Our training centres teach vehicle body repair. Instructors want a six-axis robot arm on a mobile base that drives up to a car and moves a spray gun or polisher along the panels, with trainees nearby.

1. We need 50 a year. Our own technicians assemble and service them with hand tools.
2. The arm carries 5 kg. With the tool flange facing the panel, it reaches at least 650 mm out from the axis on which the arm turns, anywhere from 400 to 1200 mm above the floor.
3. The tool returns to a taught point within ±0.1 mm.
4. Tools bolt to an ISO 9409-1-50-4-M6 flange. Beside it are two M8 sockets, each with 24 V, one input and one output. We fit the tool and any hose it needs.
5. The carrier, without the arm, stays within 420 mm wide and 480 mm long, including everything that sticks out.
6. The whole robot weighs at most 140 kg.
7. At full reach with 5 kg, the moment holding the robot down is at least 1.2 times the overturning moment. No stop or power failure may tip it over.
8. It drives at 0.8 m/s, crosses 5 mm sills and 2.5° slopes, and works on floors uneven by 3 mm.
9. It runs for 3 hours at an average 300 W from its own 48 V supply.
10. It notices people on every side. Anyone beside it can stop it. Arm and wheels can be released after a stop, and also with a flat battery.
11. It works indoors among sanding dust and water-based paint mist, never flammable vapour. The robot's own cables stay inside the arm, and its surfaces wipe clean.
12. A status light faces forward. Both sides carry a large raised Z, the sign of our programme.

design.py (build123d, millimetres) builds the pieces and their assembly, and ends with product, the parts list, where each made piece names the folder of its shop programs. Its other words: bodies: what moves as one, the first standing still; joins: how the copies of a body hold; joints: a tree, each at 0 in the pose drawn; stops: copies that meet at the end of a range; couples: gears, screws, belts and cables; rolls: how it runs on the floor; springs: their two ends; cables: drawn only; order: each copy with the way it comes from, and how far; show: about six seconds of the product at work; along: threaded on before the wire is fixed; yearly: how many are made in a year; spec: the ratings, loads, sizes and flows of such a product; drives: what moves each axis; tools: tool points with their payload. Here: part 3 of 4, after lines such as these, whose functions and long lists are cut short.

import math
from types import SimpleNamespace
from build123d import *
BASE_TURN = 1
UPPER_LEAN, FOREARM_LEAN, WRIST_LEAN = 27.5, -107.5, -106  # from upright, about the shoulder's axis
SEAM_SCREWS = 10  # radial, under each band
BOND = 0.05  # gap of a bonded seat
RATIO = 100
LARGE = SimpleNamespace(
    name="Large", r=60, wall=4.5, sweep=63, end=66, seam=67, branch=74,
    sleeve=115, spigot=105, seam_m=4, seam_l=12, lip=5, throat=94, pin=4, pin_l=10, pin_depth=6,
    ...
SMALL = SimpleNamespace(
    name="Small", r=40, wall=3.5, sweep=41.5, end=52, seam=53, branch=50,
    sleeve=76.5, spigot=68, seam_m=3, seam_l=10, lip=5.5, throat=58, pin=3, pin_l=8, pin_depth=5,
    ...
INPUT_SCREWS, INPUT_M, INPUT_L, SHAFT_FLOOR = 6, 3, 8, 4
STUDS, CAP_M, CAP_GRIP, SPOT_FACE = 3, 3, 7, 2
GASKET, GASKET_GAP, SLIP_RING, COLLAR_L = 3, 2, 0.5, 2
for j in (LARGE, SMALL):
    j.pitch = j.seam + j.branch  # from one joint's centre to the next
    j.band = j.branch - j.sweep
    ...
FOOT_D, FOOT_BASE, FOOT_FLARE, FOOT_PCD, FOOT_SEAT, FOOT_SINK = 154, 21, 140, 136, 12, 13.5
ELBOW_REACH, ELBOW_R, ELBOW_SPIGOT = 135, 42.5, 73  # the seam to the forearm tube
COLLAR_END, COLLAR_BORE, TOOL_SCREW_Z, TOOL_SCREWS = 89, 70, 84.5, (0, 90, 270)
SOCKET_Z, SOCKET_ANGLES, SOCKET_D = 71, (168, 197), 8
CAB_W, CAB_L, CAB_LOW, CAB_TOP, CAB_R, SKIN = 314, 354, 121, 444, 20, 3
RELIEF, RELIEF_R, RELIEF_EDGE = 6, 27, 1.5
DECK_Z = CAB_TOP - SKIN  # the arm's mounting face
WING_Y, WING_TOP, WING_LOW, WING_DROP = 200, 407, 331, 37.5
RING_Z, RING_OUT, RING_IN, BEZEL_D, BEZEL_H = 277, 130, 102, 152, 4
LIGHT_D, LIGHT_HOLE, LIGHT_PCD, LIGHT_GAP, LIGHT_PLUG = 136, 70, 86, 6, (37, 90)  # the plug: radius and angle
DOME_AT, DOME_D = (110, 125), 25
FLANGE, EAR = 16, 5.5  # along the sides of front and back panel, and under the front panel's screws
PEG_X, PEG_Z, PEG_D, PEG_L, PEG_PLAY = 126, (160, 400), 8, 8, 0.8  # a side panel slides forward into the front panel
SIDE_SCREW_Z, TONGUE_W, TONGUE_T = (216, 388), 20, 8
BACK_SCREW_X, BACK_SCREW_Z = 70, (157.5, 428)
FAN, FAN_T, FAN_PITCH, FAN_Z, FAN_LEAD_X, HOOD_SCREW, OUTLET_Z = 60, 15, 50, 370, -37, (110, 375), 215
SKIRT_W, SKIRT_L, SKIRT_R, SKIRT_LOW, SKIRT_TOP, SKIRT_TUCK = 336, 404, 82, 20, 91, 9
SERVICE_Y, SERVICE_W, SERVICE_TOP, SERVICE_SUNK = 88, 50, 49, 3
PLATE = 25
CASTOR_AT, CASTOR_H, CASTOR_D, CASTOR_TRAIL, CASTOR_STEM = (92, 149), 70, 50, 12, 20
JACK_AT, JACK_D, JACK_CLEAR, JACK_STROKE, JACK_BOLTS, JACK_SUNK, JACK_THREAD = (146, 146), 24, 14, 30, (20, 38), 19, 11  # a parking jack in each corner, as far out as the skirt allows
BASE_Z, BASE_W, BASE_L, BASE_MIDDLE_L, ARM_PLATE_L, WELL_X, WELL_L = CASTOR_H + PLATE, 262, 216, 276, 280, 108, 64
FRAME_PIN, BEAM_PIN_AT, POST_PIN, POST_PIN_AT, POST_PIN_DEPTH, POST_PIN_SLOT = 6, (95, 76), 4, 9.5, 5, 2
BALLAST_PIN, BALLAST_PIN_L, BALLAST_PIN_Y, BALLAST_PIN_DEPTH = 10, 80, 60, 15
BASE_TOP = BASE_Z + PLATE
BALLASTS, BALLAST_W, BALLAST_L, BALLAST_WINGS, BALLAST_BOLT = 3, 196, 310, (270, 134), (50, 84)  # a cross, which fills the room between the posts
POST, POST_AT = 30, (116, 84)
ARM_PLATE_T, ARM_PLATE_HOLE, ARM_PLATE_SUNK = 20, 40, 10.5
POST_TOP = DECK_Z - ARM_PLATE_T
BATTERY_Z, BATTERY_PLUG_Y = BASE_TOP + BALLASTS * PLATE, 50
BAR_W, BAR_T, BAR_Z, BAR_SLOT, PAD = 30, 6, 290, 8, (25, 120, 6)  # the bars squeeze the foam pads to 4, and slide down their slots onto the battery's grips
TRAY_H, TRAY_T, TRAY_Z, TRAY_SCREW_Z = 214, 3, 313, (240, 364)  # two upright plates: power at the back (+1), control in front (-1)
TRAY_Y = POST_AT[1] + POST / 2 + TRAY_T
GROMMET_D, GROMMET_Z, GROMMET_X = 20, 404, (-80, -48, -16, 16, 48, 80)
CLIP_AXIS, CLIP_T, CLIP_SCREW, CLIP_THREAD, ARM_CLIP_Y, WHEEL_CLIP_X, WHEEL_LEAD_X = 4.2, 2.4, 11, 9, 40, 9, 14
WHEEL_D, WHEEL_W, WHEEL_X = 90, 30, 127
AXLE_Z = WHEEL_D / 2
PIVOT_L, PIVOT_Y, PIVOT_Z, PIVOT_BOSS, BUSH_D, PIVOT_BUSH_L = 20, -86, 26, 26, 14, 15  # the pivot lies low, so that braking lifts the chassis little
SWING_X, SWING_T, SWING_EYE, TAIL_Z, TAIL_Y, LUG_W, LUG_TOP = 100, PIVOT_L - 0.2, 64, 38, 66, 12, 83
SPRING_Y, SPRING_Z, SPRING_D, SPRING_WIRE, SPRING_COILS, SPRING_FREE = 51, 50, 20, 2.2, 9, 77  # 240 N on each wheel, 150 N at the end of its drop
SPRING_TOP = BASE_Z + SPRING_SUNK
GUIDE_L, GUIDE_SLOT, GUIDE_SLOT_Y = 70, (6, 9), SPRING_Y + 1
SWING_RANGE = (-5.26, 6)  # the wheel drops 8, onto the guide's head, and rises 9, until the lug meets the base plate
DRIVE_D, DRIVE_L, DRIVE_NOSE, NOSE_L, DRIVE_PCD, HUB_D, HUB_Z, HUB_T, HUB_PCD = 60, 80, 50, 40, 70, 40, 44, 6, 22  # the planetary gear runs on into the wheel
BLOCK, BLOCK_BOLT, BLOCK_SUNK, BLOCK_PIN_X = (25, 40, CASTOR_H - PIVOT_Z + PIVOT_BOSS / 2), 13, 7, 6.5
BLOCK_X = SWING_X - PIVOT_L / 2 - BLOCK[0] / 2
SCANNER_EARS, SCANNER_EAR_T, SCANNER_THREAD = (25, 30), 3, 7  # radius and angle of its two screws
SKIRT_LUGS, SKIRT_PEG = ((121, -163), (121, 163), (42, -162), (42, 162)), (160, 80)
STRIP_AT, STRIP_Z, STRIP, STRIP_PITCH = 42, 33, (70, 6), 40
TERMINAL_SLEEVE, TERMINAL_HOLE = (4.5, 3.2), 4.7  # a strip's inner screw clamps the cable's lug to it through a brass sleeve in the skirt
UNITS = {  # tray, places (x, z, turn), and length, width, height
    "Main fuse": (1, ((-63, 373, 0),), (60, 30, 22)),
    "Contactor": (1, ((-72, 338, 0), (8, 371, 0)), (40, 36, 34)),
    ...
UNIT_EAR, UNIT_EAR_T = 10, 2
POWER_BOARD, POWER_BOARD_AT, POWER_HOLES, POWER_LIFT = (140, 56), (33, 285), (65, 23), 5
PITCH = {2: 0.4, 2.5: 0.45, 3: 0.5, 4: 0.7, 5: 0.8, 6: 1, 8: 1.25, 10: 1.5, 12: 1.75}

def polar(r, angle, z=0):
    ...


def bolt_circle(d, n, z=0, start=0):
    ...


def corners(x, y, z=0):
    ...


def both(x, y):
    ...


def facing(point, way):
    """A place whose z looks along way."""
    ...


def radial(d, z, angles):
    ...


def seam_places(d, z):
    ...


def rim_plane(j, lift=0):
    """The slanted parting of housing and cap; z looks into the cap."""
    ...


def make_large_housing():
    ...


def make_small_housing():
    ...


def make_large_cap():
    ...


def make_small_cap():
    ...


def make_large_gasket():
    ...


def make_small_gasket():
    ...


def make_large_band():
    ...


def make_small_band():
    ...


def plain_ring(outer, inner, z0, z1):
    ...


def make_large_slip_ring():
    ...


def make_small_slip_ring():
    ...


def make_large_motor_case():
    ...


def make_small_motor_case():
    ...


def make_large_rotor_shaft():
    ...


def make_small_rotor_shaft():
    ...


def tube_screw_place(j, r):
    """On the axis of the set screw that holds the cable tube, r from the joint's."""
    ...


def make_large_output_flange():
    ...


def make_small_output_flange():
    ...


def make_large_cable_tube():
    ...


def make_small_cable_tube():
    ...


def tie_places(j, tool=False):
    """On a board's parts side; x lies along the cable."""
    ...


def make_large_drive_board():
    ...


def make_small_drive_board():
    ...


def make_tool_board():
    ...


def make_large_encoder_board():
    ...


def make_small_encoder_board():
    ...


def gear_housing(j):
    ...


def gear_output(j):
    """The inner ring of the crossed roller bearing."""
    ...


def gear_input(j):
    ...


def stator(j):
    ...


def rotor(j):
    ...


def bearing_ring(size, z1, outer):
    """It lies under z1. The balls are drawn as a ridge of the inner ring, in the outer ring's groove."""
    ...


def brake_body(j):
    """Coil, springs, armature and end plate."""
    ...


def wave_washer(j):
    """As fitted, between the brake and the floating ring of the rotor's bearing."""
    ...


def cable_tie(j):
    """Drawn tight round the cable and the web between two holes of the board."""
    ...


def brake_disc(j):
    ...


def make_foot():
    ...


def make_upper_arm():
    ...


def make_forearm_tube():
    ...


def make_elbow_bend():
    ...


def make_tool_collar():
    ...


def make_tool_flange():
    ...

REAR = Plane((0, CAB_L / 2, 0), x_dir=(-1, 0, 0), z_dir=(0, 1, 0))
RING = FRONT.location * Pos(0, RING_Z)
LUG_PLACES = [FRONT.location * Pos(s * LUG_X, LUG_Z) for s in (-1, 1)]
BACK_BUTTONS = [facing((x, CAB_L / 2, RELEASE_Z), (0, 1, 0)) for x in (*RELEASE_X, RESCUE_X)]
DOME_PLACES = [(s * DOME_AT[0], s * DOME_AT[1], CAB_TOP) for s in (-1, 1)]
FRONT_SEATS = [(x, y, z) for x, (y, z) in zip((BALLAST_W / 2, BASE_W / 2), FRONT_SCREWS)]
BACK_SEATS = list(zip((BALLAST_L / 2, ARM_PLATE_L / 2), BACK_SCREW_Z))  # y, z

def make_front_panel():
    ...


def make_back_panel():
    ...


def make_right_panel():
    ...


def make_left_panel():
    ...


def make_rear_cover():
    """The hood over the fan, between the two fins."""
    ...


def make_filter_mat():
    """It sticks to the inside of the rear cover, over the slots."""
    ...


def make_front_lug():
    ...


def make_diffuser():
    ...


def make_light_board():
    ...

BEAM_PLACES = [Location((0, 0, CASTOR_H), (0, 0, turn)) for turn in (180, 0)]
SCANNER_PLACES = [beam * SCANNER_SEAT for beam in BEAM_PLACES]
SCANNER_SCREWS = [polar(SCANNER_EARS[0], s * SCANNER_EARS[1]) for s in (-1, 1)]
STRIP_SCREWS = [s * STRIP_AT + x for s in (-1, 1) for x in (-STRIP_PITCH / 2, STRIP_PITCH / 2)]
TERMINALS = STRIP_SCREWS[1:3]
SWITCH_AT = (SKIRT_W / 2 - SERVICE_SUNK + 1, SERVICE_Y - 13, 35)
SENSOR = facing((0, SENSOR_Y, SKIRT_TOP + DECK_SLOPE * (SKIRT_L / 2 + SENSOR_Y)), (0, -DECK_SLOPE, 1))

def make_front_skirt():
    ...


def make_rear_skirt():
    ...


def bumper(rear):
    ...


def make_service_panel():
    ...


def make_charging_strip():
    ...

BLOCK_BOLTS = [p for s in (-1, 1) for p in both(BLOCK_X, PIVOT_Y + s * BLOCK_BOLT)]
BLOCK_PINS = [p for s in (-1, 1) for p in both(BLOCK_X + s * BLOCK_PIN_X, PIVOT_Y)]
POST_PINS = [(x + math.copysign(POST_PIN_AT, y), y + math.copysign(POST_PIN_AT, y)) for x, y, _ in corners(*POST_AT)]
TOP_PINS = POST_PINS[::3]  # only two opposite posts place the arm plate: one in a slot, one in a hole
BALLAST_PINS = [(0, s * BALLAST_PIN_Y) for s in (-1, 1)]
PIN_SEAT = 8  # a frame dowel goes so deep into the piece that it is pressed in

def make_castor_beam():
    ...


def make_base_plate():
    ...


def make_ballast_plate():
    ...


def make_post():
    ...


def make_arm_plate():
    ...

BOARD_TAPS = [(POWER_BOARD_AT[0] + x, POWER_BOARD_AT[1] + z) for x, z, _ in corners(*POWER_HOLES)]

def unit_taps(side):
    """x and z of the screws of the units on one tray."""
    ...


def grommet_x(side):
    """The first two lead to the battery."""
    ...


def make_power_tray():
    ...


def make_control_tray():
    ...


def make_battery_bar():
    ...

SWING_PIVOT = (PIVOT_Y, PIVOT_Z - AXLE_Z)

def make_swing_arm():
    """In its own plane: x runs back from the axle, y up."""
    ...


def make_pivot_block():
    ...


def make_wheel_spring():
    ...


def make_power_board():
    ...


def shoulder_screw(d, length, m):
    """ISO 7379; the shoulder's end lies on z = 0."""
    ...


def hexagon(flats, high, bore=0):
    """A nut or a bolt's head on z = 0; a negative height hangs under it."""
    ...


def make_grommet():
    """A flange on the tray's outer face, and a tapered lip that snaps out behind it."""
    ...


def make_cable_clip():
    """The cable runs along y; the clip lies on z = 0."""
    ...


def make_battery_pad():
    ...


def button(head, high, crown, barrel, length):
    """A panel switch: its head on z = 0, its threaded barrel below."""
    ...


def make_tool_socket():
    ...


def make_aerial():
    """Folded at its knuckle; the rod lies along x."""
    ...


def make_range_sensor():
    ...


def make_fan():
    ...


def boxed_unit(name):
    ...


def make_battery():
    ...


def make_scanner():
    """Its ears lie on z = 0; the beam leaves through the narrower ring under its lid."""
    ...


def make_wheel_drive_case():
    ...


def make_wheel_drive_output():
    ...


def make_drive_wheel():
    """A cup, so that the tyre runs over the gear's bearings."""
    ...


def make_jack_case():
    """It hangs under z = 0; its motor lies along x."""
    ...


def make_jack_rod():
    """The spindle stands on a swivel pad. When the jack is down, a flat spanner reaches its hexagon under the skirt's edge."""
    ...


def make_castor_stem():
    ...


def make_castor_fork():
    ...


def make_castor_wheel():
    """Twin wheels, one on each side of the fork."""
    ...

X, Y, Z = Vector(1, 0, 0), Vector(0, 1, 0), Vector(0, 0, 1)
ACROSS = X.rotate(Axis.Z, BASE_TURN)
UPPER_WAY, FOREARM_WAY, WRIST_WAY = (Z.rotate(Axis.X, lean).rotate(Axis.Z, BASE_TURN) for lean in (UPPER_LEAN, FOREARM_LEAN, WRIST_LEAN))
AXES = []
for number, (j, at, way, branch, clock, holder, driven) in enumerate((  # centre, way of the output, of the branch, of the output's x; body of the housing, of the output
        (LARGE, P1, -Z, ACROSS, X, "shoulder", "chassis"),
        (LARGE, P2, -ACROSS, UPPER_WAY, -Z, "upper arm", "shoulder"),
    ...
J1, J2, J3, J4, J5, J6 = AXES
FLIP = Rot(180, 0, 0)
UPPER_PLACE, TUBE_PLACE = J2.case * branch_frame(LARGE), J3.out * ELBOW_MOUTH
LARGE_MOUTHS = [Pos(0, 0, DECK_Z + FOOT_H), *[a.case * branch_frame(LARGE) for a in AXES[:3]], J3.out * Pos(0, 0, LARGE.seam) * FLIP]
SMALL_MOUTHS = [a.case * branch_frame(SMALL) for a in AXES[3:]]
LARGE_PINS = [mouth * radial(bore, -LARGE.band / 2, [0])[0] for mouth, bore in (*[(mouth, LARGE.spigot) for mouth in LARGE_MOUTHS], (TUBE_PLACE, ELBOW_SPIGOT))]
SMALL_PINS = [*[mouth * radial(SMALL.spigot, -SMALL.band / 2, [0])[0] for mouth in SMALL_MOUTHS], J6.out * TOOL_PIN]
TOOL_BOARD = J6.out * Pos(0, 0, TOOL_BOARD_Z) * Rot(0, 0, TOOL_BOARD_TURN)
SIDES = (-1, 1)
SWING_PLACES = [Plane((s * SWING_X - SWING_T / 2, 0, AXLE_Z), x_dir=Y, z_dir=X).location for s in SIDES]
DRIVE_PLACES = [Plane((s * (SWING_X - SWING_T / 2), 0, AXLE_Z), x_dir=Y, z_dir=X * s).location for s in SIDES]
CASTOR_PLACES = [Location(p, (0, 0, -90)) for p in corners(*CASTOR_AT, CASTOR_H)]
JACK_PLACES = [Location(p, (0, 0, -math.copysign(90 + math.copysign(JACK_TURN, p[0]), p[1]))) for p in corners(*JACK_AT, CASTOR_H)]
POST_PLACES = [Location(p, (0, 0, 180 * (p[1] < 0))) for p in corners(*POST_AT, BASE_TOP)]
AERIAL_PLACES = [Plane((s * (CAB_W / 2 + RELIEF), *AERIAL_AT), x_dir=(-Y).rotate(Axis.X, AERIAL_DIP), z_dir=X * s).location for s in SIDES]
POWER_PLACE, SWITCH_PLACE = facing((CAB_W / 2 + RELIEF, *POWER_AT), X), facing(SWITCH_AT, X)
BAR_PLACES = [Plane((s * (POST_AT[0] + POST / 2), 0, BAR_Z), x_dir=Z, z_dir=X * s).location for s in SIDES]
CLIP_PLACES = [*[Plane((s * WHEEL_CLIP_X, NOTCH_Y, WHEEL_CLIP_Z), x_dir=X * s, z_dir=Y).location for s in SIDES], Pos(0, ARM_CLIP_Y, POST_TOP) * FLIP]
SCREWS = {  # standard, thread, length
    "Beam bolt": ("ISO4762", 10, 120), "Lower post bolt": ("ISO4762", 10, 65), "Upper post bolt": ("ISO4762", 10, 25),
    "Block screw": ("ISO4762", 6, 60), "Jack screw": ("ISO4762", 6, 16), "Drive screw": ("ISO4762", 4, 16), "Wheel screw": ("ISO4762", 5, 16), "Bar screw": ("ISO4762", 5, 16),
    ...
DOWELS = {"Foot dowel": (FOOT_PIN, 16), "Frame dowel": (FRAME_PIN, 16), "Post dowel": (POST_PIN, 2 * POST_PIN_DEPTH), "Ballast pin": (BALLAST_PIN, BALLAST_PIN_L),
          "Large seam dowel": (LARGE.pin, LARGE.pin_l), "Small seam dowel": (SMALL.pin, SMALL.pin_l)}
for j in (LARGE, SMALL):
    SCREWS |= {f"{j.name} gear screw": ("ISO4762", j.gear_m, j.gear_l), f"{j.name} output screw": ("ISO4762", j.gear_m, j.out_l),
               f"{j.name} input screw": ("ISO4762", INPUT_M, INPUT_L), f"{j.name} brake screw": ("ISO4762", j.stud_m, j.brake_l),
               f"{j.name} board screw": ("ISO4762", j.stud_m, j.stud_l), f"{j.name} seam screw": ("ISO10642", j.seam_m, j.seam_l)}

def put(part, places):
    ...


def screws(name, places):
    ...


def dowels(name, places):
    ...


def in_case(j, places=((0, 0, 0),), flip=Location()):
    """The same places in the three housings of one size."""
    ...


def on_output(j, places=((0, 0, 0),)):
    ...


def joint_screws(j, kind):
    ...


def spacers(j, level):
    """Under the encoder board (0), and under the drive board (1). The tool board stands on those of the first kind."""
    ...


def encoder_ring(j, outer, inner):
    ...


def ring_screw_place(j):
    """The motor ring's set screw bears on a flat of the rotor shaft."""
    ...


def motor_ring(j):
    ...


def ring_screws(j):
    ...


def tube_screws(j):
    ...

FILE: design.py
def ties(j):
    return put(cable_tie(j), [board * place for board in in_case(j, [(0, 0, j.driver_z)], FLIP) for place in tie_places(j)] + [TOOL_BOARD * tie_places(j, True)[0]] * (j is SMALL))


def gaskets(j, part):
    return put(part, [place * rim_plane(j).location for place in in_case(j)])


def cap_screws(name):
    return screws(name, [a.case * Pos(polar(a.j.lug_r, angle, -a.j.head_z)) * FLIP for a in AXES for angle, length in a.j.lugs if length == SCREWS[name][2]])


def on_tray(side, x, z, lift=0):
    """A place on a tray's outer face; its z looks away from the battery."""
    return Plane((x, side * (TRAY_Y + lift), z), x_dir=X, z_dir=Y * side).location


def units(name):
    side, places, _ = UNITS[name]
    return put(boxed_unit(name), [on_tray(side, x, z) * Rot(0, 0, turn) for x, z, turn in places])


def below(points, z):
    return [Pos(p[0], p[1], z) * FLIP for p in points]


if __name__ == "__main__":
    small_cap, large_band = make_small_cap(), make_large_band()
    assembly = Compound(children=[
        Pos(0, 0, BASE_Z) * make_base_plate(),  # Base plate-1
        *put(make_castor_beam(), BEAM_PLACES),  # Castor beam
        *put(make_ballast_plate(), [(0, 0, BASE_TOP + k * PLATE) for k in range(BALLASTS)]),  # Ballast plate
        *screws("Beam bolt", corners(*BALLAST_BOLT, BATTERY_Z)),  # Beam bolt
        *dowels("Ballast pin", [(x, y, BASE_TOP - BALLAST_PIN_DEPTH) for x, y in BALLAST_PINS]),  # Ballast pin
        *dowels("Frame dowel", [*corners(*BEAM_PIN_AT, BASE_Z - PIN_SEAT), *[(x, y, CASTOR_H - PIN_SEAT) for x, y in BLOCK_PINS]]),  # Frame dowel
        *put(make_post(), POST_PLACES),  # Post
        *dowels("Post dowel", [(x, y, z - POST_PIN_DEPTH) for pins, z in ((POST_PINS, BASE_TOP), (TOP_PINS, POST_TOP)) for x, y in pins]),  # Post dowel
        *screws("Lower post bolt", below(corners(*POST_AT), CASTOR_H)),  # Lower post bolt
        Pos(0, 0, POST_TOP) * make_arm_plate(),  # Arm plate-1
        *screws("Upper post bolt", corners(*POST_AT, DECK_Z - ARM_PLATE_SUNK)),  # Upper post bolt
        *put(make_castor_stem(), CASTOR_PLACES),  # Castor stem
        *put(make_castor_fork(), CASTOR_PLACES),  # Castor fork
        *put(make_castor_wheel(), CASTOR_PLACES),  # Castor wheel
        *put(make_jack_case(), JACK_PLACES),  # Jack case
        *put(make_jack_rod(), JACK_PLACES),  # Jack rod
        *screws("Jack screw", [place * Pos(x, 0, PLATE - JACK_SUNK) for place in JACK_PLACES for x in JACK_BOLTS]),  # Jack screw
        *put(make_pivot_block(), [(s * BLOCK_X, PIVOT_Y, CASTOR_H) for s in SIDES]),  # Pivot block
        *screws("Block screw", below(BLOCK_BOLTS, CASTOR_H - BLOCK[2] + BLOCK_SUNK)),  # Block screw
        *put(make_swing_arm(), SWING_PLACES),  # Swing arm
        *put(plain_ring(BUSH_D + 0.04, 12.04, 0, PIVOT_BUSH_L), [place * Pos(*SWING_PIVOT, (SWING_T - PIVOT_BUSH_L) / 2) for place in SWING_PLACES]),  # Pivot bush
        *put(shoulder_screw(12, PIVOT_L, 10), [facing((s * (BLOCK_X + BLOCK[0] / 2), PIVOT_Y, PIVOT_Z), X * s) for s in SIDES]),  # Pivot screw
        *put(make_wheel_spring(), [(s * SWING_X, SPRING_Y, SPRING_Z) for s in SIDES]),  # Wheel spring
        *put(shoulder_screw(8, GUIDE_L, 6), below(both(SWING_X, SPRING_Y), BASE_Z)),  # Spring guide
        *put(make_wheel_drive_case(), DRIVE_PLACES),  # Wheel drive case
        *put(make_wheel_drive_output(), DRIVE_PLACES),  # Wheel drive output
        *screws("Drive screw", [place * Pos(p) * FLIP for place in DRIVE_PLACES for p in bolt_circle(DRIVE_PCD, 4, -6, 45)]),  # Drive screw
        *put(make_drive_wheel(), DRIVE_PLACES),  # Drive wheel
        *screws("Wheel screw", [place * Pos(p) for place in DRIVE_PLACES for p in bolt_circle(HUB_PCD, 4, HUB_Z + HUB_T)]),  # Wheel screw
        *put(make_scanner(), SCANNER_PLACES),  # Scanner
        *screws("Scanner screw", [place * Pos(x, y, SCANNER_EAR_T) for place in SCANNER_PLACES for x, y, _ in SCANNER_SCREWS]),  # Scanner screw
        Pos(0, 0, BATTERY_Z) * make_battery(),  # Battery-1
        *put(make_battery_bar(), BAR_PLACES),  # Battery bar
        *put(make_battery_pad(), BAR_PLACES),  # Battery pad
        *screws("Bar screw", [place * Pos(0, s * POST_AT[1], BAR_T) for place in BAR_PLACES for s in SIDES]),  # Bar screw
        Plane.XZ.offset(-TRAY_Y).location * Pos(0, TRAY_Z) * make_power_tray(),  # Power tray-1
        on_tray(-1, 0, TRAY_Z, -TRAY_T) * make_control_tray(),  # Control tray-1
        *screws("Tray screw", [on_tray(side, x, z) for side in (1, -1) for level in TRAY_SCREW_Z for x, z in both(POST_AT[0], level)]),  # Tray screw
        *put(make_grommet(), [on_tray(side, x, GROMMET_Z) for side in (1, -1) for x in grommet_x(side)]),  # Grommet
        *put(make_cable_clip(), CLIP_PLACES),  # Cable clip
        *screws("Clip screw", [place * Pos(CLIP_SCREW, 0, CLIP_T) for place in CLIP_PLACES]),  # Clip screw
        *units("Main fuse"),  # Main fuse
        *units("Contactor"),  # Contactor
        *units("Precharge unit"),  # Precharge unit
        *units("Brake resistor"),  # Brake resistor
        *units("Wheel driver"),  # Wheel driver
        *units("Converter"),  # Converter
        *units("Computer"),  # Computer
        *units("Safety controller"),  # Safety controller
        *units("Network switch"),  # Network switch
        *screws("Unit screw", [on_tray(side, x, z, UNIT_EAR_T) for side in (1, -1) for x, z in unit_taps(side)]),  # Unit screw
        on_tray(1, *POWER_BOARD_AT, POWER_LIFT) * make_power_board(),  # Power board-1
        *put(plain_ring(6, 3.2, 0, POWER_LIFT), [on_tray(1, x, z) for x, z in BOARD_TAPS]),  # Power board spacer
        *screws("Power board screw", [on_tray(1, x, z, POWER_LIFT + 1.6) for x, z in BOARD_TAPS]),  # Power board screw
        make_front_skirt(),  # Front skirt-1
        make_rear_skirt(),  # Rear skirt-1
        *screws("Skirt screw", below([p for lug in SKIRT_LUGS for p in both(*lug)], CASTOR_H - TONGUE_T)),  # Skirt screw
        bumper(False),  # Front bumper-1
        bumper(True),  # Rear bumper-1

        Plane.YZ.offset(SWITCH_AT[0] - 1).location * Pos(SERVICE_Y, 0) * make_service_panel(),  # Service panel-1
        SWITCH_PLACE * button(9.5, 8, 2, 8, 14),  # Main switch-1
        SENSOR * make_range_sensor(),  # Range sensor-1
        *put(make_charging_strip(), [REAR.offset((SKIRT_L - CAB_L) / 2).location * Pos(s * STRIP_AT, STRIP_Z) for s in SIDES]),  # Charging strip
        *put(plain_ring(*TERMINAL_SLEEVE, 0, SKIN), [facing((x, SKIRT_L / 2, STRIP_Z), -Y) for x in TERMINALS]),  # Terminal sleeve
        *screws("Strip screw", [facing((x, SKIRT_L / 2 - SKIN, STRIP_Z), -Y) for x in STRIP_SCREWS]),  # Strip screw
        make_front_panel(),  # Front panel-1
        make_back_panel(),  # Back panel-1
        make_right_panel(),  # Right panel-1
        make_left_panel(),  # Left panel-1
        *screws("Front screw", [facing((s * (x + EAR), y, z), X * s) for s in SIDES for x, y, z in FRONT_SEATS]),  # Front screw
        *screws("Side screw", [on_tray(1, s * POST_AT[0], z, TONGUE_T) for s in SIDES for z in SIDE_SCREW_Z]),  # Side screw
        *screws("Back screw", [facing((s * BACK_SCREW_X, y + EAR, z), Y) for y, z in BACK_SEATS for s in SIDES]),  # Back screw
        make_rear_cover(),  # Rear cover-1
        REAR.location * Pos(0, FAN_Z, WING_Y - SKIN - CAB_L / 2) * make_filter_mat(),  # Filter mat-1
        *put(make_front_lug(), LUG_PLACES),  # Front lug
        RING * Pos(0, 0, BEZEL_H - 3) * make_diffuser(),  # Diffuser-1
        RING * Pos(0, 0, -SKIN - LIGHT_GAP - 1.6) * make_light_board(),  # Light board-1
        *screws("Cover screw", [place * Pos(x, 0, -SKIN) * FLIP for place in LUG_PLACES for x in (-4.5, 4.5)]),  # Cover screw
        *screws("Cover screw", [RING * Pos(p) * FLIP for p in bolt_circle(LIGHT_PCD, 4, -SKIN - LIGHT_GAP - 1.6, 45)]),  # Cover screw
        *screws("Cover screw", [REAR.location * Pos(x, z, -SKIN) * FLIP for x, z in both(*HOOD_SCREW)]),  # Cover screw
        REAR.location * Pos(0, FAN_Z) * make_fan(),  # Fan-1
        *screws("Fan screw", [REAR.location * Pos(x, y + FAN_Z, -SKIN) * FLIP for x, y, _ in corners(FAN_PITCH / 2, FAN_PITCH / 2)]),  # Fan screw
        *put(button(DOME_D, 14, 12, 16, 26), [Pos(p) * Pos(0, 0, 4) for p in DOME_PLACES]),  # Stop button
        POWER_PLACE * button(19, 5, 4, 16, 22),  # Power button-1
        RING * Pos(0, 0, BEZEL_H) * button(11, 6, 5, 8, 18),  # Reset button-1
        *put(button(19, 3, 1, 16, 18), BACK_BUTTONS[:2]),  # Release button
        BACK_BUTTONS[2] * button(21, 8, 2, 16, 18),  # Rescue socket-1
        *put(hexagon(19, -3, 16), [*[Pos(p) * Pos(0, 0, -SKIN) for p in DOME_PLACES], POWER_PLACE * Pos(0, 0, -RELIEF - SKIN), *[place * Pos(0, 0, -SKIN) for place in BACK_BUTTONS]]),  # Button nut
        *put(hexagon(11, -2, 8), [SWITCH_PLACE * Pos(0, 0, -1), RING * Pos(0, 0, -SKIN)]),  # Switch nut
        *put(make_aerial(), AERIAL_PLACES),  # Aerial
        *put(hexagon(8, -2, 6), [place * Pos(0, 0, -RELIEF - 1) for place in AERIAL_PLACES]),  # Aerial nut
        Pos(0, 0, DECK_Z) * make_foot(),  # Foot-1
        *dowels("Foot dowel", bolt_circle(FOOT_PCD, 2, DECK_Z - PIN_SEAT)),  # Foot dowel
        *screws("Foot bolt", bolt_circle(FOOT_PCD, 4, DECK_Z + FOOT_SEAT, 45)),  # Foot bolt
        UPPER_PLACE * make_upper_arm(),  # Upper arm-1
        J3.out * make_elbow_bend(),  # Elbow bend-1
        TUBE_PLACE * make_forearm_tube(),  # Forearm tube-1
        J6.out * make_tool_collar(),  # Tool collar-1
        J6.out * make_tool_flange(),  # Tool flange-1
        *put(make_tool_socket(), [J6.out * p for p in radial(2 * SMALL.r, SOCKET_Z, SOCKET_ANGLES)]),  # Tool socket
        TOOL_BOARD * make_tool_board(),  # Tool board-1
        *screws("Tool board screw", [TOOL_BOARD * Pos(p) for p in bolt_circle(SMALL.stud_pcd, STUDS, SMALL.board_t, 60)]),  # Tool board screw
        *dowels("Large seam dowel", [place * Pos(0, 0, -LARGE.pin_depth) for place in LARGE_PINS]),  # Large seam dowel
        *dowels("Small seam dowel", [place * Pos(0, 0, -SMALL.pin_depth) for place in SMALL_PINS]),  # Small seam dowel
        *screws("Large seam screw", [mouth * p for mouth in LARGE_MOUTHS for p in seam_places(LARGE.sleeve, -LARGE.band / 2)]),  # Large seam screw
        *screws("Large seam screw", [TUBE_PLACE * p for p in seam_places(2 * ELBOW_R - 1, -LARGE.band / 2)]),  # Large seam screw
        *screws("Small seam screw", [mouth * p for mouth in SMALL_MOUTHS for p in seam_places(SMALL.sleeve, -SMALL.band / 2)]),  # Small seam screw
        *screws("Small seam screw", [J6.out * p for p in radial(2 * SMALL.r, TOOL_SCREW_Z, TOOL_SCREWS)]),  # Small seam screw
        *put(large_band, [mouth * Pos(0, 0, -LARGE.band) for mouth in LARGE_MOUTHS]),  # Large band
        *put(make_small_band(), [mouth * Pos(0, 0, -SMALL.band) for mouth in SMALL_MOUTHS]),  # Small band
        *put(make_large_cap(), in_case(LARGE)),  # Large cap
        *put(small_cap, [J4.case, J5.case]),  # Small cap
        J6.case * small_cap,  # Grey cap-1
        *cap_screws("Short cap screw"),  # Short cap screw
        *cap_screws("Long cap screw"),  # Long cap screw
        *put(make_large_housing(), in_case(LARGE)),  # Large housing
        *gaskets(LARGE, make_large_gasket()),  # Large gasket
        *put(make_large_motor_case(), in_case(LARGE)),  # Large motor case
        *put(stator(LARGE), in_case(LARGE)),  # Large stator
        *put(rotor(LARGE), in_case(LARGE)),  # Large rotor
        *put(make_large_rotor_shaft(), in_case(LARGE)),  # Large rotor shaft
        *put(bearing_ring(LARGE.bearing, LARGE.case_floor, True), in_case(LARGE)),  # Large bearing outer ring
        *put(bearing_ring(LARGE.bearing, LARGE.case_floor, False), in_case(LARGE)),  # Large bearing inner ring
        *put(gear_housing(LARGE), in_case(LARGE)),  # Large gear housing
        *put(gear_input(LARGE), in_case(LARGE)),  # Large gear input
        *put(gear_output(LARGE), on_output(LARGE)),  # Large gear output
        *put(make_large_output_flange(), on_output(LARGE)),  # Large output flange
        *put(make_large_slip_ring(), on_output(LARGE, [(0, 0, (LARGE.end + LARGE.seam - SLIP_RING) / 2)])),  # Large slip ring
        *put(make_large_cable_tube(), on_output(LARGE)),  # Large cable tube
        *put(bearing_ring(LARGE.tube_bearing, LARGE.collar_z, True), in_case(LARGE)),  # Large tube bearing outer ring
        *put(bearing_ring(LARGE.tube_bearing, LARGE.collar_z, False), on_output(LARGE)),  # Large tube bearing inner ring
        *put(brake_body(LARGE), in_case(LARGE)),  # Large brake
        *put(brake_disc(LARGE), in_case(LARGE)),  # Large brake disc
        *put(motor_ring(LARGE), in_case(LARGE)),  # Large motor encoder ring
        *ring_screws(LARGE),  # Large ring screw
        *tube_screws(LARGE),  # Large tube screw
        *put(wave_washer(LARGE), in_case(LARGE)),  # Large wave washer
        *ties(LARGE),  # Large cable tie
        *put(encoder_ring(LARGE, LARGE.output_ring, LARGE.tube + BOND), on_output(LARGE)),  # Large output encoder ring
        *spacers(LARGE, 0),  # Large encoder spacer
        *spacers(LARGE, 1),  # Large board spacer
        *put(make_large_encoder_board(), in_case(LARGE, [(0, 0, LARGE.reader_z - LARGE.board_t)])),  # Large encoder board
        *put(make_large_drive_board(), in_case(LARGE, [(0, 0, LARGE.driver_z)], FLIP)),  # Large drive board
        *joint_screws(LARGE, "gear"),  # Large gear screw
        *joint_screws(LARGE, "input"),  # Large input screw
        *joint_screws(LARGE, "output"),  # Large output screw
        *joint_screws(LARGE, "brake"),  # Large brake screw
        *joint_screws(LARGE, "board"),  # Large board screw
        *put(make_small_housing(), in_case(SMALL)),  # Small housing
        *gaskets(SMALL, make_small_gasket()),  # Small gasket
        *put(make_small_motor_case(), in_case(SMALL)),  # Small motor case
        *put(stator(SMALL), in_case(SMALL)),  # Small stator
        *put(rotor(SMALL), in_case(SMALL)),  # Small rotor
        *put(make_small_rotor_shaft(), in_case(SMALL)),  # Small rotor shaft
        *put(bearing_ring(SMALL.bearing, SMALL.case_floor, True), in_case(SMALL)),  # Small bearing outer ring
        *put(bearing_ring(SMALL.bearing, SMALL.case_floor, False), in_case(SMALL)),  # Small bearing inner ring
        *put(gear_housing(SMALL), in_case(SMALL)),  # Small gear housing
        *put(gear_input(SMALL), in_case(SMALL)),  # Small gear input
        *put(gear_output(SMALL), on_output(SMALL)),  # Small gear output
        *put(make_small_output_flange(), on_output(SMALL)[:2]),  # Small output flange
        *put(make_small_slip_ring(), on_output(SMALL, [(0, 0, (SMALL.end + SMALL.seam - SLIP_RING) / 2)])[:2]),  # Small slip ring
        *put(make_small_cable_tube(), on_output(SMALL)),  # Small cable tube
        *put(bearing_ring(SMALL.tube_bearing, SMALL.collar_z, True), in_case(SMALL)),  # Small tube bearing outer ring
        *put(bearing_ring(SMALL.tube_bearing, SMALL.collar_z, False), on_output(SMALL)),  # Small tube bearing inner ring
        *put(brake_body(SMALL), in_case(SMALL)),  # Small brake
        *put(brake_disc(SMALL), in_case(SMALL)),  # Small brake disc
        *put(motor_ring(SMALL), in_case(SMALL)),  # Small motor encoder ring
        *ring_screws(SMALL),  # Small ring screw
        *tube_screws(SMALL),  # Small tube screw
        *put(wave_washer(SMALL), in_case(SMALL)),  # Small wave washer
        *ties(SMALL),  # Small cable tie
        *put(encoder_ring(SMALL, SMALL.output_ring, SMALL.tube + BOND), on_output(SMALL)),  # Small output encoder ring
        *spacers(SMALL, 0),  # Small encoder spacer
        *spacers(SMALL, 1),  # Small board spacer
        *put(make_small_encoder_board(), in_case(SMALL, [(0, 0, SMALL.reader_z - SMALL.board_t)])),  # Small encoder board
        *put(make_small_drive_board(), in_case(SMALL, [(0, 0, SMALL.driver_z)], FLIP)),  # Small drive board
        *joint_screws(SMALL, "gear"),  # Small gear screw
        *joint_screws(SMALL, "input"),  # Small input screw
        *joint_screws(SMALL, "output"),  # Small output screw
        *joint_screws(SMALL, "brake"),  # Small brake screw
        *joint_screws(SMALL, "board"),  # Small board screw
    ])


# ---------------------------------------------------------------- product
def copies(name, n=1, k=0):
    """The k-th set of n copies."""
    return [f"{name}-{k * n + i + 1}" for i in range(n)]


def of(a, part, n=1):
    """The copies of a part in the joint a."""
    return copies(f"{a.j.name} {part}", n, a.k)


def xyz(v):
    return [round(c, 4) for c in Vector(v)]


def step(names, way=None, travel=0):
    return {"put": names} | ({"from": xyz(way), "travel": travel} if way is not None else {})


def made(name, material, finish):
    return {name: {"folder": name.lower().replace(" ", "_"), "material": material, "finish": finish}}


def bought(name, text, material, finish, grams, threads=None):
    return {name: {"bought": text, "material": material, "finish": finish, "grams": grams} | ({"threads": threads} if threads else {})}


def tapped(m, places, depth, pitch=None, male=False):
    return [{"male": male, "d": m, "pitch": pitch or PITCH[m], "from": xyz(p), "to": xyz(Vector(p) + Z * depth)} for p in places]


O = [(0, 0, 0)]
WHITE, BLUE, GREY, STEEL = "#eeeeee paint", "#3b62b8", "#dfe1e5", "dark grey paint"
CASTOR = "twin-wheel swivel castor 50 x 40, polyurethane, stem M12 x 20, 70 high, 120 kg"
WHEEL_DRIVE = "servo gear motor 48 V 200 W, 60 x 124, planetary 14 to 1, 8 N m, 24 N m peak, with encoder and a spring brake of 5 N m at the output"
JACK = "electric parking jack 24 V 30 W, 1000 N, holds 3000 N, stroke 30, 10 mm/s, self-locking lead screw with a hexagon for hand winding, rubber pad, with load cell, encoder, CAN driver and end switch"
CAST, ALU, S235 = "aluminium A356", "aluminium 6061-T6", "mild steel S235"
pieces = {name: {"bought": f"{standard} {'' if standard == 'TAPPING' else 'M'}{m}x{length}"} for name, (standard, m, length) in SCREWS.items()}
pieces |= {name: {"bought": f"ISO2338 {d}x{length}"} for name, (d, length) in DOWELS.items()}
for name in ("Short cap screw", "Long cap screw"):  # with a sealing patch under the head
    pieces[name] |= {"finish": "stainless steel"}
for name in ("Base plate", "Castor beam"):
    pieces |= made(name, S235, f"{GREY} paint")
for name in ("Ballast plate", "Post", "Swing arm", "Pivot block", "Battery bar"):
    pieces |= made(name, S235, STEEL)
for name in ("Power tray", "Control tray"):
    pieces |= made(name, S235, "zinc steel")
for name in ("Front panel", "Back panel", "Right panel", "Left panel", "Rear cover", "Front lug", "Front skirt", "Rear skirt"):
    pieces |= made(name, "PA12", f"{GREY} paint")
for name in ("Foot", "Upper arm", "Elbow bend", "Forearm tube"):
    pieces |= made(name, CAST, WHITE)
pieces |= (
    made("Arm plate", ALU, "aluminium") | made("Tool collar", ALU, WHITE) | made("Tool flange", ALU, "#b9b9b9 anodised aluminium")
    | made("Wheel spring", "spring steel", "spring steel") | made("Charging strip", "brass C360", "nickel") | made("Service panel", S235, "#77777a paint")
    | made("Diffuser", "acrylic", "#c4fbf6 plastic") | made("Light board", "FR4", "white") | made("Power board", "FR4", "green")
    | made("Tool board", "FR4", "green")
    | {"Grey cap": {"folder": "small_cap", "material": "PA12", "finish": "#c8c8c8 paint"}}
    | bought("Jack case", JACK, "aluminium", "black paint", 190, tapped(6, [(x, 0, 0) for x in JACK_BOLTS], -JACK_THREAD)) | bought("Jack rod", JACK, "steel", "black rubber", 70)
    | bought("Castor stem", CASTOR, "zinc steel", "zinc steel", 80, tapped(12, O, CASTOR_STEM, male=True))
    | bought("Castor fork", CASTOR, "zinc steel", "zinc steel", 150) | bought("Castor wheel", CASTOR, "polyurethane", "black rubber", 110)
    | bought("Pivot bush", "wrapped plain bush 12 x 14 x 15", "bronze", "bronze", 5)
    | bought("Pivot screw", "shoulder screw ISO 7379 12 x 20, M10", "alloy steel", "blackened steel", 44, tapped(10, O, -16, male=True))
    | bought("Spring guide", "shoulder screw ISO 7379 8 x 70, M6", "alloy steel", "blackened steel", 35, tapped(6, O, -9.6, male=True))
    | bought("Wheel drive case", WHEEL_DRIVE, "steel", "black paint", 1600)
    | bought("Wheel drive output", WHEEL_DRIVE, "steel", "bright steel", 200, tapped(5, bolt_circle(HUB_PCD, 4, HUB_Z), -12))
    | bought("Drive wheel", "drive wheel 90 x 30, polyurethane tyre on a cupped aluminium hub, 120 kg", "polyurethane", "black rubber", 280)
    | bought("Scanner", "laser scanner 24 V 3 W, 270 degrees, fields to 4 m, 70 ms, Ethernet, with two switched field outputs", "PC", f"{GREY} plastic", 60)
    | bought("Battery", "lithium iron phosphate battery pack, 15 cells, 48 V 20 Ah, 40 A, with protection board, thermistor, charge input and remote switch input", "steel", "blue paint", 9200)
    | bought("Battery pad", "self-adhesive foam strip 25 x 6, 120 long", "foam", "black rubber", 3)
    | bought("Contactor", "DC contactor 48 V 50 A with mirror contact, coil 24 V 2 W with suppressor", "PBT", "black plastic", 120)
    | bought("Precharge unit", "precharge relay 60 V 5 A with a 33 ohm pulse resistor, coil 24 V 1 W", "PBT", "black plastic", 35)
    | bought("Wheel driver", "two-axis servo driver 48 V, 2 x 15 A peak, with safe torque off, encoder outputs, and brake outputs on a supply of their own", "aluminium", "black paint", 330)
    | bought("Converter", "DC-DC converter 48 V to 24 V 240 W, four fused outputs", "aluminium", "aluminium", 210)
    | bought("Brake resistor", "aluminium-housed resistor 10 ohm 50 W with thermostat 80 C and thermal fuse 130 C", "aluminium", "gold", 35)
    | bought("Main fuse", "fuse block with negative bus bar, 40 A, 7.5 A and two 2 A fuses, 58 V, and diodes from a second inlet to the three small fuses", "PA6", "black plastic", 70)
    | bought("Computer", "fanless robot computer 24 V 25 W with Ethernet, two CAN FD ports, radio and inertial sensor", "aluminium", "dark grey paint", 650)
    | bought("Safety controller", "two-channel safety controller 24 V 3 W, with two encoder inputs, two CANopen Safety ports and delayed relay outputs for 60 V", "PC", "yellow plastic", 220)
    | bought("Network switch", "gigabit Ethernet switch 24 V 3 W, 5 ports", "aluminium", "blue paint", 140)
    | bought("Power board spacer", "spacer sleeve 3.2 x 6 x 5", "brass", "nickel", 0.8)
    | bought("Terminal sleeve", "spacer sleeve 3.2 x 4.5 x 3", "brass", "nickel", 0.2)
    | bought("Grommet", "push-in rubber cable bush, bore 15, for a 20 mm hole in a 3 mm panel", "rubber", "black rubber", 1.8)
    | bought("Cable clip", "nylon P-clip for a 6 mm cable", "PA6", "black plastic", 0.65)
    | bought("Front bumper", "safety edge 13 x 7, formed, self-adhesive, 8k2 end resistor, front and flanks", "rubber EPDM", "black rubber", 104)
    | bought("Rear bumper", "safety edge 13 x 7, formed, self-adhesive, 8k2 end resistor, rear", "rubber EPDM", "black rubber", 48)
    | bought("Main switch", "rotary panel switch 8 mm, 60 V 0.5 A, for the battery's remote input", "PA6", "black plastic", 6, tapped(8, O, -8, 0.75, True))
    | bought("Range sensor", "infrared range sensor 24 V 0.2 W, self-adhesive", "PC", "black plastic", 3)
    | bought("Fan", "fan 60 x 15, 24 V 2 W, with threaded inserts", "PBT", "black plastic", 45, tapped(4, corners(FAN_PITCH / 2, FAN_PITCH / 2), FAN_T))
    | bought("Filter mat", "filter mat for fine dust, 156 x 56 x 3, with self-adhesive rim", "foam", "white plastic", 1.5)
    | bought("Stop button", "emergency stop button 16 mm, dome head 25, two break contacts", "PC", "#8c1a20 plastic", 18, tapped(16, O, -16, 1, True))
    | bought("Power button", "panel push button 16 mm, lit red 24 V", "PC", "#e0362c plastic", 12, tapped(16, O, -16, 1, True))
    | bought("Reset button", "panel push button 8 mm, momentary", "PC", "#70141c plastic", 4, tapped(8, O, -12, 0.75, True))
    | bought("Release button", "panel push button 16 mm, momentary, flush, two make contacts, 60 V 2 A", "PC", "black plastic", 10, tapped(16, O, -16, 1, True))
    | bought("Rescue socket", "panel power socket 16 mm, two poles, 60 V 10 A, with cap", "PA6", "black plastic", 12, tapped(16, O, -16, 1, True))
    | bought("Button nut", "panel nut M16 x 1", "brass", "nickel", 3, tapped(16, O, -3, 1))
    | bought("Switch nut", "panel nut M8 x 0.75", "brass", "nickel", 1, tapped(8, O, -2, 0.75))
    | bought("Aerial", "folding radio aerial 2.4 and 5 GHz with bulkhead stud", "TPE", "black plastic", 12, tapped(6, O, -14, 0.75, True))
    | bought("Aerial nut", "panel nut M6 x 0.75", "brass", "gold", 0.5, tapped(6, O, -2, 0.75))
    | bought("Tool socket", "circular connector M8, 4 pins, panel, front mount, 60 V, 3 A", "brass", "nickel", 5, tapped(8, O, -7, 1, True)))
for j, gear, motor, brake, grams in (
        (LARGE, "25, high-torque version, 100 to 1, 140 N m average, 204 N m peak, bore 29", "85 x 23, bore 51, 48 V, 2.4 N m at 18 A and 3000 rpm, 6.9 N m peak", "1.5 N m, 48 V 7 W, 84 x 13",
         (1428, 420, 200, 520, 190, 27, 24, 250, 35, 30, 22, 13, 11)),
        (SMALL, "14, high-torque version, 100 to 1, 14 N m average, 36 N m peak, bore 14", "50 x 8, bore 31, 48 V, 0.25 N m at 2 A and 3000 rpm, 0.7 N m peak", "0.4 N m, 48 V 4 W, 53 x 10", (490, 150, 70, 66, 24, 4, 3, 80, 9, 8, 5, 3, 2.5))):
    n, gear = j.name, f"strain wave reducer, hollow unit {gear}, with crossed roller output bearing and seals"
    motor, brake = f"frameless torque motor {motor}", f"spring-applied brake {brake}"
    bearing, guide = ("thin section ball bearing {} x {} x {}".format(*size) for size in (j.bearing, j.tube_bearing))
    guide += ", clearance C3"  # the aluminium tube widens its inner ring as it warms
    pieces |= (
        made(f"{n} housing", CAST, WHITE) | made(f"{n} cap", "PA12", f"{BLUE} paint") | made(f"{n} band", "silicone", f"{BLUE} rubber")
        | made(f"{n} gasket", "foam", f"{BLUE} rubber") | made(f"{n} slip ring", "acetal (POM)", "white plastic")
        | made(f"{n} motor case", ALU, "aluminium") | made(f"{n} output flange", ALU, "aluminium") | made(f"{n} cable tube", ALU, "aluminium")
        | made(f"{n} rotor shaft", "alloy steel 42CrMo4", "bright steel") | made(f"{n} drive board", "FR4", "green") | made(f"{n} encoder board", "FR4", "green")
        | bought(f"{n} gear housing", gear, "alloy steel", "grey steel", grams[0])
        | bought(f"{n} gear output", gear, "bearing steel", "bright steel", grams[1], tapped(j.gear_m, bolt_circle(j.out_pcd, j.gear_n, j.face), -j.gear_m - 2))
        | bought(f"{n} gear input", gear, "alloy steel", "bright steel", grams[2], tapped(INPUT_M, bolt_circle(j.in_pcd, INPUT_SCREWS, j.in_z), 5))
        | bought(f"{n} stator", motor, "laminated steel and copper", "copper", grams[3]) | bought(f"{n} rotor", motor, "steel ring with neodymium magnets", "nickel", grams[4])
        | bought(f"{n} bearing outer ring", bearing, "bearing steel", "ground steel", grams[5]) | bought(f"{n} bearing inner ring", bearing, "bearing steel", "ground steel", grams[6])
        | bought(f"{n} tube bearing outer ring", guide, "bearing steel", "ground steel", grams[11]) | bought(f"{n} tube bearing inner ring", guide, "bearing steel", "ground steel", grams[12])
        | bought(f"{n} brake", brake, "steel", "blackened steel", grams[7], tapped(j.stud_m, bolt_circle(j.stud_pcd, STUDS, j.brake_end, 60), j.stud_thread))
        | bought(f"{n} brake disc", brake, "steel", "brown", grams[8])
        | bought(f"{n} motor encoder ring", f"magnet ring {j.rotor_ring} x {j.ring_bore} on a hub for a set screw, four poles, axially magnetised, for an off-axis angle sensor", "steel", "black", grams[9],
                 [{"male": False, "d": j.ring_screw[0], "pitch": PITCH[j.ring_screw[0]], "from": xyz((-j.rotor_ring / 2, 0, j.shaft_end + j.ring_h / 2)), "to": xyz((-j.ring_bore / 2, 0, j.shaft_end + j.ring_h / 2))}])
        | {f"{n} ring screw": {"bought": "ISO4026 M{}x{}".format(*j.ring_screw)}, f"{n} tube screw": {"bought": "ISO4026 M{}x{}".format(*j.tube_screw)}}
        | bought(f"{n} wave washer", f"wave spring washer {j.bearing[1] - 0.4} x {j.wave[0]} x {j.wave[1]}, {j.waves} waves, {j.wave_free} mm free, for a thin section bearing", "spring steel", "spring steel", round(j.wave[1] * ((j.bearing[1] - 0.4) ** 2 - j.wave[0] ** 2) / 160, 1))
        | bought(f"{n} cable tie", "cable tie 2.5 x 100, nylon, 80 N", "PA6", "black plastic", 0.15)
        | bought(f"{n} output encoder ring", f"magnet ring {j.output_ring} x {j.tube}, two poles, axially magnetised, for an off-axis angle sensor", "steel", "black", grams[10]))
    for board, length in zip(("encoder", "board"), j.spacers):
        pieces |= bought(f"{n} {board} spacer", f"spacer sleeve {j.stud_m + 0.2} x {2 * j.stud_m} x {length}", "brass", "nickel", round(length * j.stud_m ** 2 / 52, 1))
    pieces[f"{n} wave washer"]["flexible"] = pieces[f"{n} cable tie"]["flexible"] = True

bodies = {
    "chassis": ["Base plate-1", "Large band-1", *copies("Large seam screw", SEAM_SCREWS)],
    "shoulder": ["Large band-2", *copies("Large seam screw", SEAM_SCREWS, 1)],
    "upper arm": ["Upper arm-1", *copies("Large band", 2, 1), *copies("Large seam screw", 2 * SEAM_SCREWS, 1)],
    "forearm": ["Elbow bend-1", "Forearm tube-1", "Large band-5", "Small band-1", *copies("Large seam screw", 2 * SEAM_SCREWS, 2), *copies("Small seam screw", SEAM_SCREWS)],
    "wrist 1": ["Small band-2", *copies("Small seam screw", SEAM_SCREWS, 1)],
    "wrist 2": ["Small band-3", *copies("Small seam screw", SEAM_SCREWS, 2)],
    "tool": ["Tool flange-1", "Tool board-1", "Small cable tie-7", *copies("Small encoder spacer", STUDS, 3), *copies("Tool board screw", STUDS), *copies("Tool socket", 2),
             *copies("Small seam screw", len(TOOL_SCREWS), SEAM_SCREWS)]}
SPIGOTS = [  # each seam's dowel, its place, the piece that it is pressed in, and that piece's body
    (pin, place, *spigot) for pin, place, spigot in zip(copies("Large seam dowel", 6) + copies("Small seam dowel", 4), LARGE_PINS + SMALL_PINS, (
        ("Large output flange-1", "chassis"), ("Large output flange-2", "shoulder"), ("Upper arm-1", "upper arm"), ("Upper arm-1", "upper arm"), ("Large output flange-3", "forearm"),
        ("Forearm tube-1", "forearm"), ("Forearm tube-1", "forearm"), ("Small output flange-1", "wrist 1"), ("Small output flange-2", "wrist 2"), ("Tool flange-1", "tool")))]
for pin, _, _, body in SPIGOTS:
    bodies[body].append(pin)


def pinned(piece):
    """The steps that press its dowels into a spigot."""
    return [step([pin], Plane(place).z_dir, 15) for pin, place, owner, _ in SPIGOTS if owner == piece]


GROMMETS = copies("Grommet", len(grommet_x(1) + grommet_x(-1)))
joins = [["Front bumper-1", "Front skirt-1", "glue"], ["Rear bumper-1", "Rear skirt-1", "glue"], ["Service panel-1", "Front skirt-1", "glue"],
         ["Range sensor-1", "Front skirt-1", "glue"], ["Diffuser-1", "Front panel-1", "glue"], ["Filter mat-1", "Rear cover-1", "glue"], *[[pin, "Arm plate-1", "press"] for pin in copies("Foot dowel", 2)],
         ["Small cable tie-7", "Tool board-1", "tie"], *[[pin, owner, "press"] for pin, _, owner, _ in SPIGOTS],
         *[[pin, "Base plate-1", "press"] for pin in copies("Ballast pin", 2)], *[[pin, f"Castor beam-{1 + (k in (2, 3))}", "press"] for k, pin in enumerate(copies("Frame dowel", 8))],
         *[[pin, f"Post-{k}", "press"] for pin, k in zip(copies("Post dowel", 6), (1, 2, 3, 4, 1, 4))],
         *[[pad, bar, "glue"] for pad, bar in zip(copies("Battery pad", 2), copies("Battery bar", 2))],
         *[[ring, "Power tray-1" if k < len(GROMMET_X) else "Control tray-1", "snap"] for k, ring in enumerate(GROMMETS)]]
joints, couples, drives, stops, springs, closing, modules = [], [], [], [], [], [], {}
ELBOW_BEND = FOREARM_LEAN - UPPER_LEAN
TRAVEL_POSE = {"J1": 90 - BASE_TURN, "J2": 14 - UPPER_LEAN, "J3": -160 - ELBOW_BEND, "J4": 0, "J5": -180, "J6": 0}  # folded, with the arm's offset along the chassis and the tool turned in
# Limits that the safety controller watches; the joints have no hard stops, and software holds the arm off its carrier.
#   Work: only on the jacks, with the tool at 1.5 m/s at most. Each jack runs down until its load cell feels the floor; all four then lift 12, so that the sprung wheels hang free, and trim until
#     both diagonals bear alike. On their square of 292, 182 N m hold the robot down, against 124 N m from 5 kg at full reach. At a friction of 0.7 the pads take 180 N m about J1, whose ramps keep to 130.
#     Outward, J2 moves at 45 degrees a second at most and stops with its rated 130 N m, which puts 157 N m on the base. If the supply fails, its brake and the gear's friction rock the robot 0.3 degrees.
#     The field reaches 3700 from J1: 1280 that a person walks in 0.8 s, 1150 for arm and tool, 1170 for a hand that reaches over the scan plane, and 100 of tolerance. With a person in it, the arm stands.
#   Travel: only with the jacks up and the arm in TRAVEL_POSE, which puts the centre of mass within 7 of the middle line. 1 m/s forward, 0.5 m/s back, sills of 6, slopes of 3 degrees, and 0.5 m/s2 in a bend:
#     slope and bend together ask 38 N m; the inner castors lift at 66 N m, and it goes over at 97 N m.
#     It slows at 1.5 m/s2. The field reaches 1300 past the bumper, against 1190 if the drives fail to slow: 800 until the brakes close, 290 of braking and 100 of tolerance; and 300 past the flanks.
#     If a person comes within arm's reach, it stops and lowers its jacks; whether the field can reach that far without halting at a car's tyres is to be tested.
for a, axis, (low, high), now in zip(AXES, (Z, ACROSS, ACROSS, ACROSS, WRIST_WAY, ACROSS), [(-360, 360)] * 2 + [(-165, 165)] + [(-360, 360)] * 3,
                                     (BASE_TURN, UPPER_LEAN, ELBOW_BEND, WRIST_LEAN - FOREARM_LEAN, 0, 0)):
    j, spin, way = a.j, f"{a.name} rotor", a.way
    one = {part: of(a, part)[0] for part in (
        "housing", "gasket", "motor case", "stator", "rotor", "rotor shaft", "bearing outer ring", "bearing inner ring", "gear housing", "gear input", "gear output", "output flange",
        "slip ring", "cable tube", "tube bearing outer ring", "tube bearing inner ring", "brake", "brake disc", "motor encoder ring", "output encoder ring", "encoder board", "drive board", "cap",
        "wave washer", "ring screw", "tube screw")}
    if a is J6:
        one |= {"output flange": "Tool collar-1", "cap": "Grey cap-1"}
    pick = lambda *parts: [one[part] for part in parts]
    lid = copies("Short cap screw", 2, AXES.index(a)) + (copies("Long cap screw", 2, a.k) if j is LARGE else [f"Long cap screw-{7 + a.k}"])
    slip, posts = pick("slip ring") * (a is not J6), of(a, "encoder spacer", STUDS) + of(a, "board spacer", STUDS)
    bodies[a.holder] += [*pick("housing", "gasket", "motor case", "stator", "bearing outer ring", "gear housing", "wave washer", "brake", "encoder board", "drive board", "cap"),
                         *of(a, "cable tie", 2), *lid, *posts, *of(a, "gear screw", j.gear_n), *of(a, "brake screw", STUDS), *of(a, "board screw", STUDS)]
    bodies[a.driven] += [*pick("gear output", "output flange", "cable tube", "tube screw", "tube bearing inner ring", "output encoder ring"), *slip, *of(a, "output screw", j.gear_n)]
    bodies[spin] = [*pick("rotor shaft", "rotor", "gear input", "bearing inner ring", "brake disc", "motor encoder ring", "ring screw", "tube bearing outer ring"), *of(a, "input screw", INPUT_SCREWS)]
    joins += [[*pick(first, second), how] for first, second, how in (
        ("stator", "motor case", "glue"), ("rotor", "rotor shaft", "glue"), ("bearing inner ring", "rotor shaft", "press"),
        ("tube bearing inner ring", "cable tube", "press"), ("output encoder ring", "cable tube", "glue"), ("gasket", "housing", "glue"))]
    joins += [[tie, one["drive board"], "tie"] for tie in of(a, "cable tie", 2)]
    on, moves = (a.driven, a.holder) if a in (J1, J2) else (a.holder, a.driven)
    joints += [{"name": a.name, "type": "hinge", "on": on, "moves": moves, "at": xyz(a.at + way * j.face), "axis": xyz(axis), "range": [low - now, high - now]},
               {"name": spin, "type": "hinge", "on": a.holder, "moves": spin, "at": xyz(a.at), "axis": xyz(axis if on == a.holder else -axis)}]
    couples.append({"follows": spin, "drive": a.name, "ratio": -RATIO, "between": pick("gear input", "gear output"), "unit": True})
    drives.append({"joint": a.name, "by": pick("stator", "rotor"), "rated": j.torque[0], "peak": j.torque[1], "speed": 180, "brake": True})
    ring_way, tube_way = Plane(a.case * ring_screw_place(j)).z_dir, Plane(a.out * tube_screw_place(j, j.r)).z_dir
    modules[a.name] = [  # with its two set screws out, a joint comes apart again down to the gear
        {"group": f"{a.name} input", "steps": [
            step(pick("gear housing", "gear output", "gear input")), step(pick("rotor shaft"), -way, 20), step(of(a, "input screw", INPUT_SCREWS), -way, 80), step(pick("rotor"), -way, 80)]},
        {"group": f"{a.name} motor", "steps": [step(pick("motor case")), step(pick("stator"), way, 100)]},
        {"group": f"{a.name} tube", "steps": [step(pick("cable tube")), step(pick("tube bearing outer ring", "tube bearing inner ring"), -way, 20), step(pick("output encoder ring"), -way, 20)]},
        {"group": a.name, "steps": [
            step(pick("housing")), step([f"@{a.name} motor"], way, 110), step([f"@{a.name} input"], way, 130), step(of(a, "gear screw", j.gear_n), way, 40),
            step(pick("output flange"), way, 30), step(of(a, "output screw", j.gear_n), way, 30),
            step(pick("bearing outer ring", "bearing inner ring"), -way, 70), step(pick("wave washer"), -way, 70),
            step(pick("brake", "brake disc"), -way, 70), step(of(a, "brake screw", STUDS), -way, 70), step(pick("motor encoder ring"), -way, 50), step(pick("ring screw"), ring_way, 40),
            step([f"@{a.name} tube"], -way, 150), step(pick("tube screw"), tube_way, 55), step(posts[:STUDS], -way, 50), step(pick("encoder board"), -way, 50),
            step(posts[STUDS:], -way, 50), step(pick("drive board"), -way, 50), step(of(a, "board screw", STUDS), -way, 50),
            *[step([ring], way, 20) for ring in slip], *pinned(one["output flange"])]}]
    closing += [{"put": of(a, "cable tie", 2), "in_place": "tied"}, step(pick("gasket"), -way, 20), step(pick("cap"), -way, 45), step(lid, -way, 50)]


def ring_of(name, mouth, d, k):
    """The radial screws of a seam, one at a time."""
    return [step([screw_name], Plane(mouth * place).z_dir, 20) for screw_name, place in zip(copies(name, SEAM_SCREWS, k), seam_places(d, 0))]


def seam(j, k):
    mouth = (LARGE_MOUTHS if j is LARGE else SMALL_MOUTHS)[k]
    return [*ring_of(f"{j.name} seam screw", mouth, j.sleeve, k), {"put": [f"{j.name} band-{k + 1}"], "in_place": "opened"}]  # the band is stretched over the wrist and the links, and lets go into its groove


running_gear = []

for k, (s, side) in enumerate(zip(SIDES, ("left", "right"))):
    arm, bush, case, shaft, wheel, coil, guide = (f"{name}-{k + 1}" for name in ("Swing arm", "Pivot bush", "Wheel drive case", "Wheel drive output", "Drive wheel", "Wheel spring", "Spring guide"))
    swing, rolling = f"{side} swing", f"{side} wheel"
    bodies[swing], bodies[rolling] = [arm, bush, case, *copies("Drive screw", 4, k)], [wheel, shaft, *copies("Wheel screw", 4, k)]
    joins.append([bush, arm, "press"])
    joints += [{"name": swing, "type": "hinge", "on": "chassis", "moves": swing, "at": [s * SWING_X, PIVOT_Y, PIVOT_Z], "axis": [1, 0, 0], "range": list(SWING_RANGE)},  # under 0 the wheel follows a dip of the floor
               {"name": rolling, "type": "hinge", "on": swing, "moves": rolling, "at": [s * WHEEL_X, 0, AXLE_Z], "axis": [1, 0, 0]}]
    stops += [{"joint": swing, "at": SWING_RANGE[0], "between": [arm, guide]}, {"joint": swing, "at": SWING_RANGE[1], "between": [arm, "Base plate-1"]}]
    springs.append({"copy": coil, "from": ["chassis", [s * SWING_X, SPRING_Y, SPRING_TOP]], "to": [swing, [s * SWING_X, SPRING_Y, SPRING_Z]]})
    drives.append({"joint": rolling, "by": [case, shaft], "rated": 8, "peak": 24, "speed": 1273, "brake": True})  # 1 m/s
    running_gear += [
        {"group": swing, "steps": [step([arm]), step([bush], X * s, 25), step([case, shaft], X * -s, 50), step(copies("Drive screw", 4, k), X * -s, 90),
                                   step([wheel], X * s, 30), step(copies("Wheel screw", 4, k), X * s, 40)]},
        step([coil], -Z, 60), step([f"@{swing}"], -Z, 130), step([f"Pivot screw-{k + 1}"], X * s, 70), step([guide], -Z, 90)]
for k, (x, y, z) in enumerate(corners(*CASTOR_AT, CASTOR_H)):
    stem, fork, wheel = (f"Castor {part}-{k + 1}" for part in ("stem", "fork", "wheel"))
    bodies[f"fork {k + 1}"], bodies[f"castor {k + 1}"] = [fork], [wheel]
    joints += [{"name": f"fork {k + 1}", "type": "hinge", "on": "chassis", "moves": f"fork {k + 1}", "at": [x, y, z - 9], "axis": [0, 0, 1]},
               {"name": f"castor {k + 1}", "type": "hinge", "on": f"fork {k + 1}", "moves": f"castor {k + 1}", "at": [x, y + CASTOR_TRAIL, CASTOR_D / 2], "axis": [1, 0, 0]}]
    running_gear.append(step([stem, fork, wheel], -Z, 40))
JACKS = [f"jack {k + 1}" for k in range(len(JACK_PLACES))]
for k, (jack, place) in enumerate(zip(JACKS, JACK_PLACES)):
    case, rod = f"Jack case-{k + 1}", f"Jack rod-{k + 1}"
    bodies[jack] = [rod]
    joints.append({"name": jack, "type": "slide", "on": "chassis", "moves": jack, "at": xyz(place.position), "axis": [0, 0, -1], "range": [0, JACK_STROKE]})  # past JACK_CLEAR it lifts the robot
    stops += [{"joint": jack, "at": end, "between": [rod, case]} for end in (0, JACK_STROKE)]
    drives.append({"joint": jack, "by": [case, rod], "rated": 1000, "peak": 1000, "speed": 10, "brake": True})
    running_gear += [step([case, rod], -Z, 70), step(copies("Jack screw", 2, k), Z, 40)]


def tray_steps(side, name):
    """A tray is fitted out on the bench; each unit also comes off by itself once the panel before it is off."""
    way, rear = Y * side, side > 0
    boxes = [copy for unit, (tray_side, places, _) in UNITS.items() if tray_side == side for copy in copies(unit, len(places))]
    rings, fixing = ((names[:n] if rear else names[n:]) for names, n in ((GROMMETS, len(GROMMET_X)), (copies("Unit screw", len(unit_taps(1) + unit_taps(-1))), len(unit_taps(1)))))
    board = [step(copies("Power board spacer", 4), way, 20), step(["Power board-1"], way, 40), step(copies("Power board screw", 4), way, 40)] * rear
    return [{"group": name, "steps": [step([f"{name}-1"]), step(rings, way, 15), step(boxes, way, 40), step(fixing, way, 40), *board]},
            step([f"@{name}"], way, 60), step(copies("Tray screw", 4, 1 - rear), way, 50)]


def side_steps(k, name, fittings):
    """A side panel comes on from the side, slides forward onto its pegs, and is screwed from behind."""
    return [{"group": name, "steps": [step([f"{name}-1"]), *fittings]}, {"put": [f"@{name}"], "path": [[0, PEG_L, 0], [60 * SIDES[k], 0, 0]]}, step(copies("Side screw", 2, k), Y, 80)]


cover_screws = copies("Cover screw", 10)
order = [
    # The frame is built with its underside open, and gets its ballast when it stands on its wheels.
    step(["Base plate-1"]), step(copies("Ballast pin", 2), Z, 20),
    {"group": "front beam", "steps": [step(["Castor beam-1"]), step(copies("Frame dowel", 2), Z, 15), step(copies("Frame dowel", 4, 1), -Z, 15),
                                      step(copies("Pivot block", 2), -Z, 20), step(copies("Block screw", 4), -Z, 70)]},
    {"group": "rear beam", "steps": [step(["Castor beam-2"]), step(copies("Frame dowel", 2, 1), Z, 15)]}, step(["@front beam"], -Z, 30), step(["@rear beam"], -Z, 30),
    *[item for k, top in ((1, [5]), (2, []), (3, []), (4, [6])) for item in (
        {"group": f"post {k}", "steps": [step([f"Post-{k}"]), step([f"Post dowel-{k}"], -Z, 15), *[step([f"Post dowel-{n}"], Z, 15) for n in top]]}, step([f"@post {k}"], Z, 20))],
    step(copies("Lower post bolt", 4), -Z, 80), *running_gear, *[step([plate], Z, 320) for plate in copies("Ballast plate", BALLASTS)], step(copies("Beam bolt", 4), Z, 130),
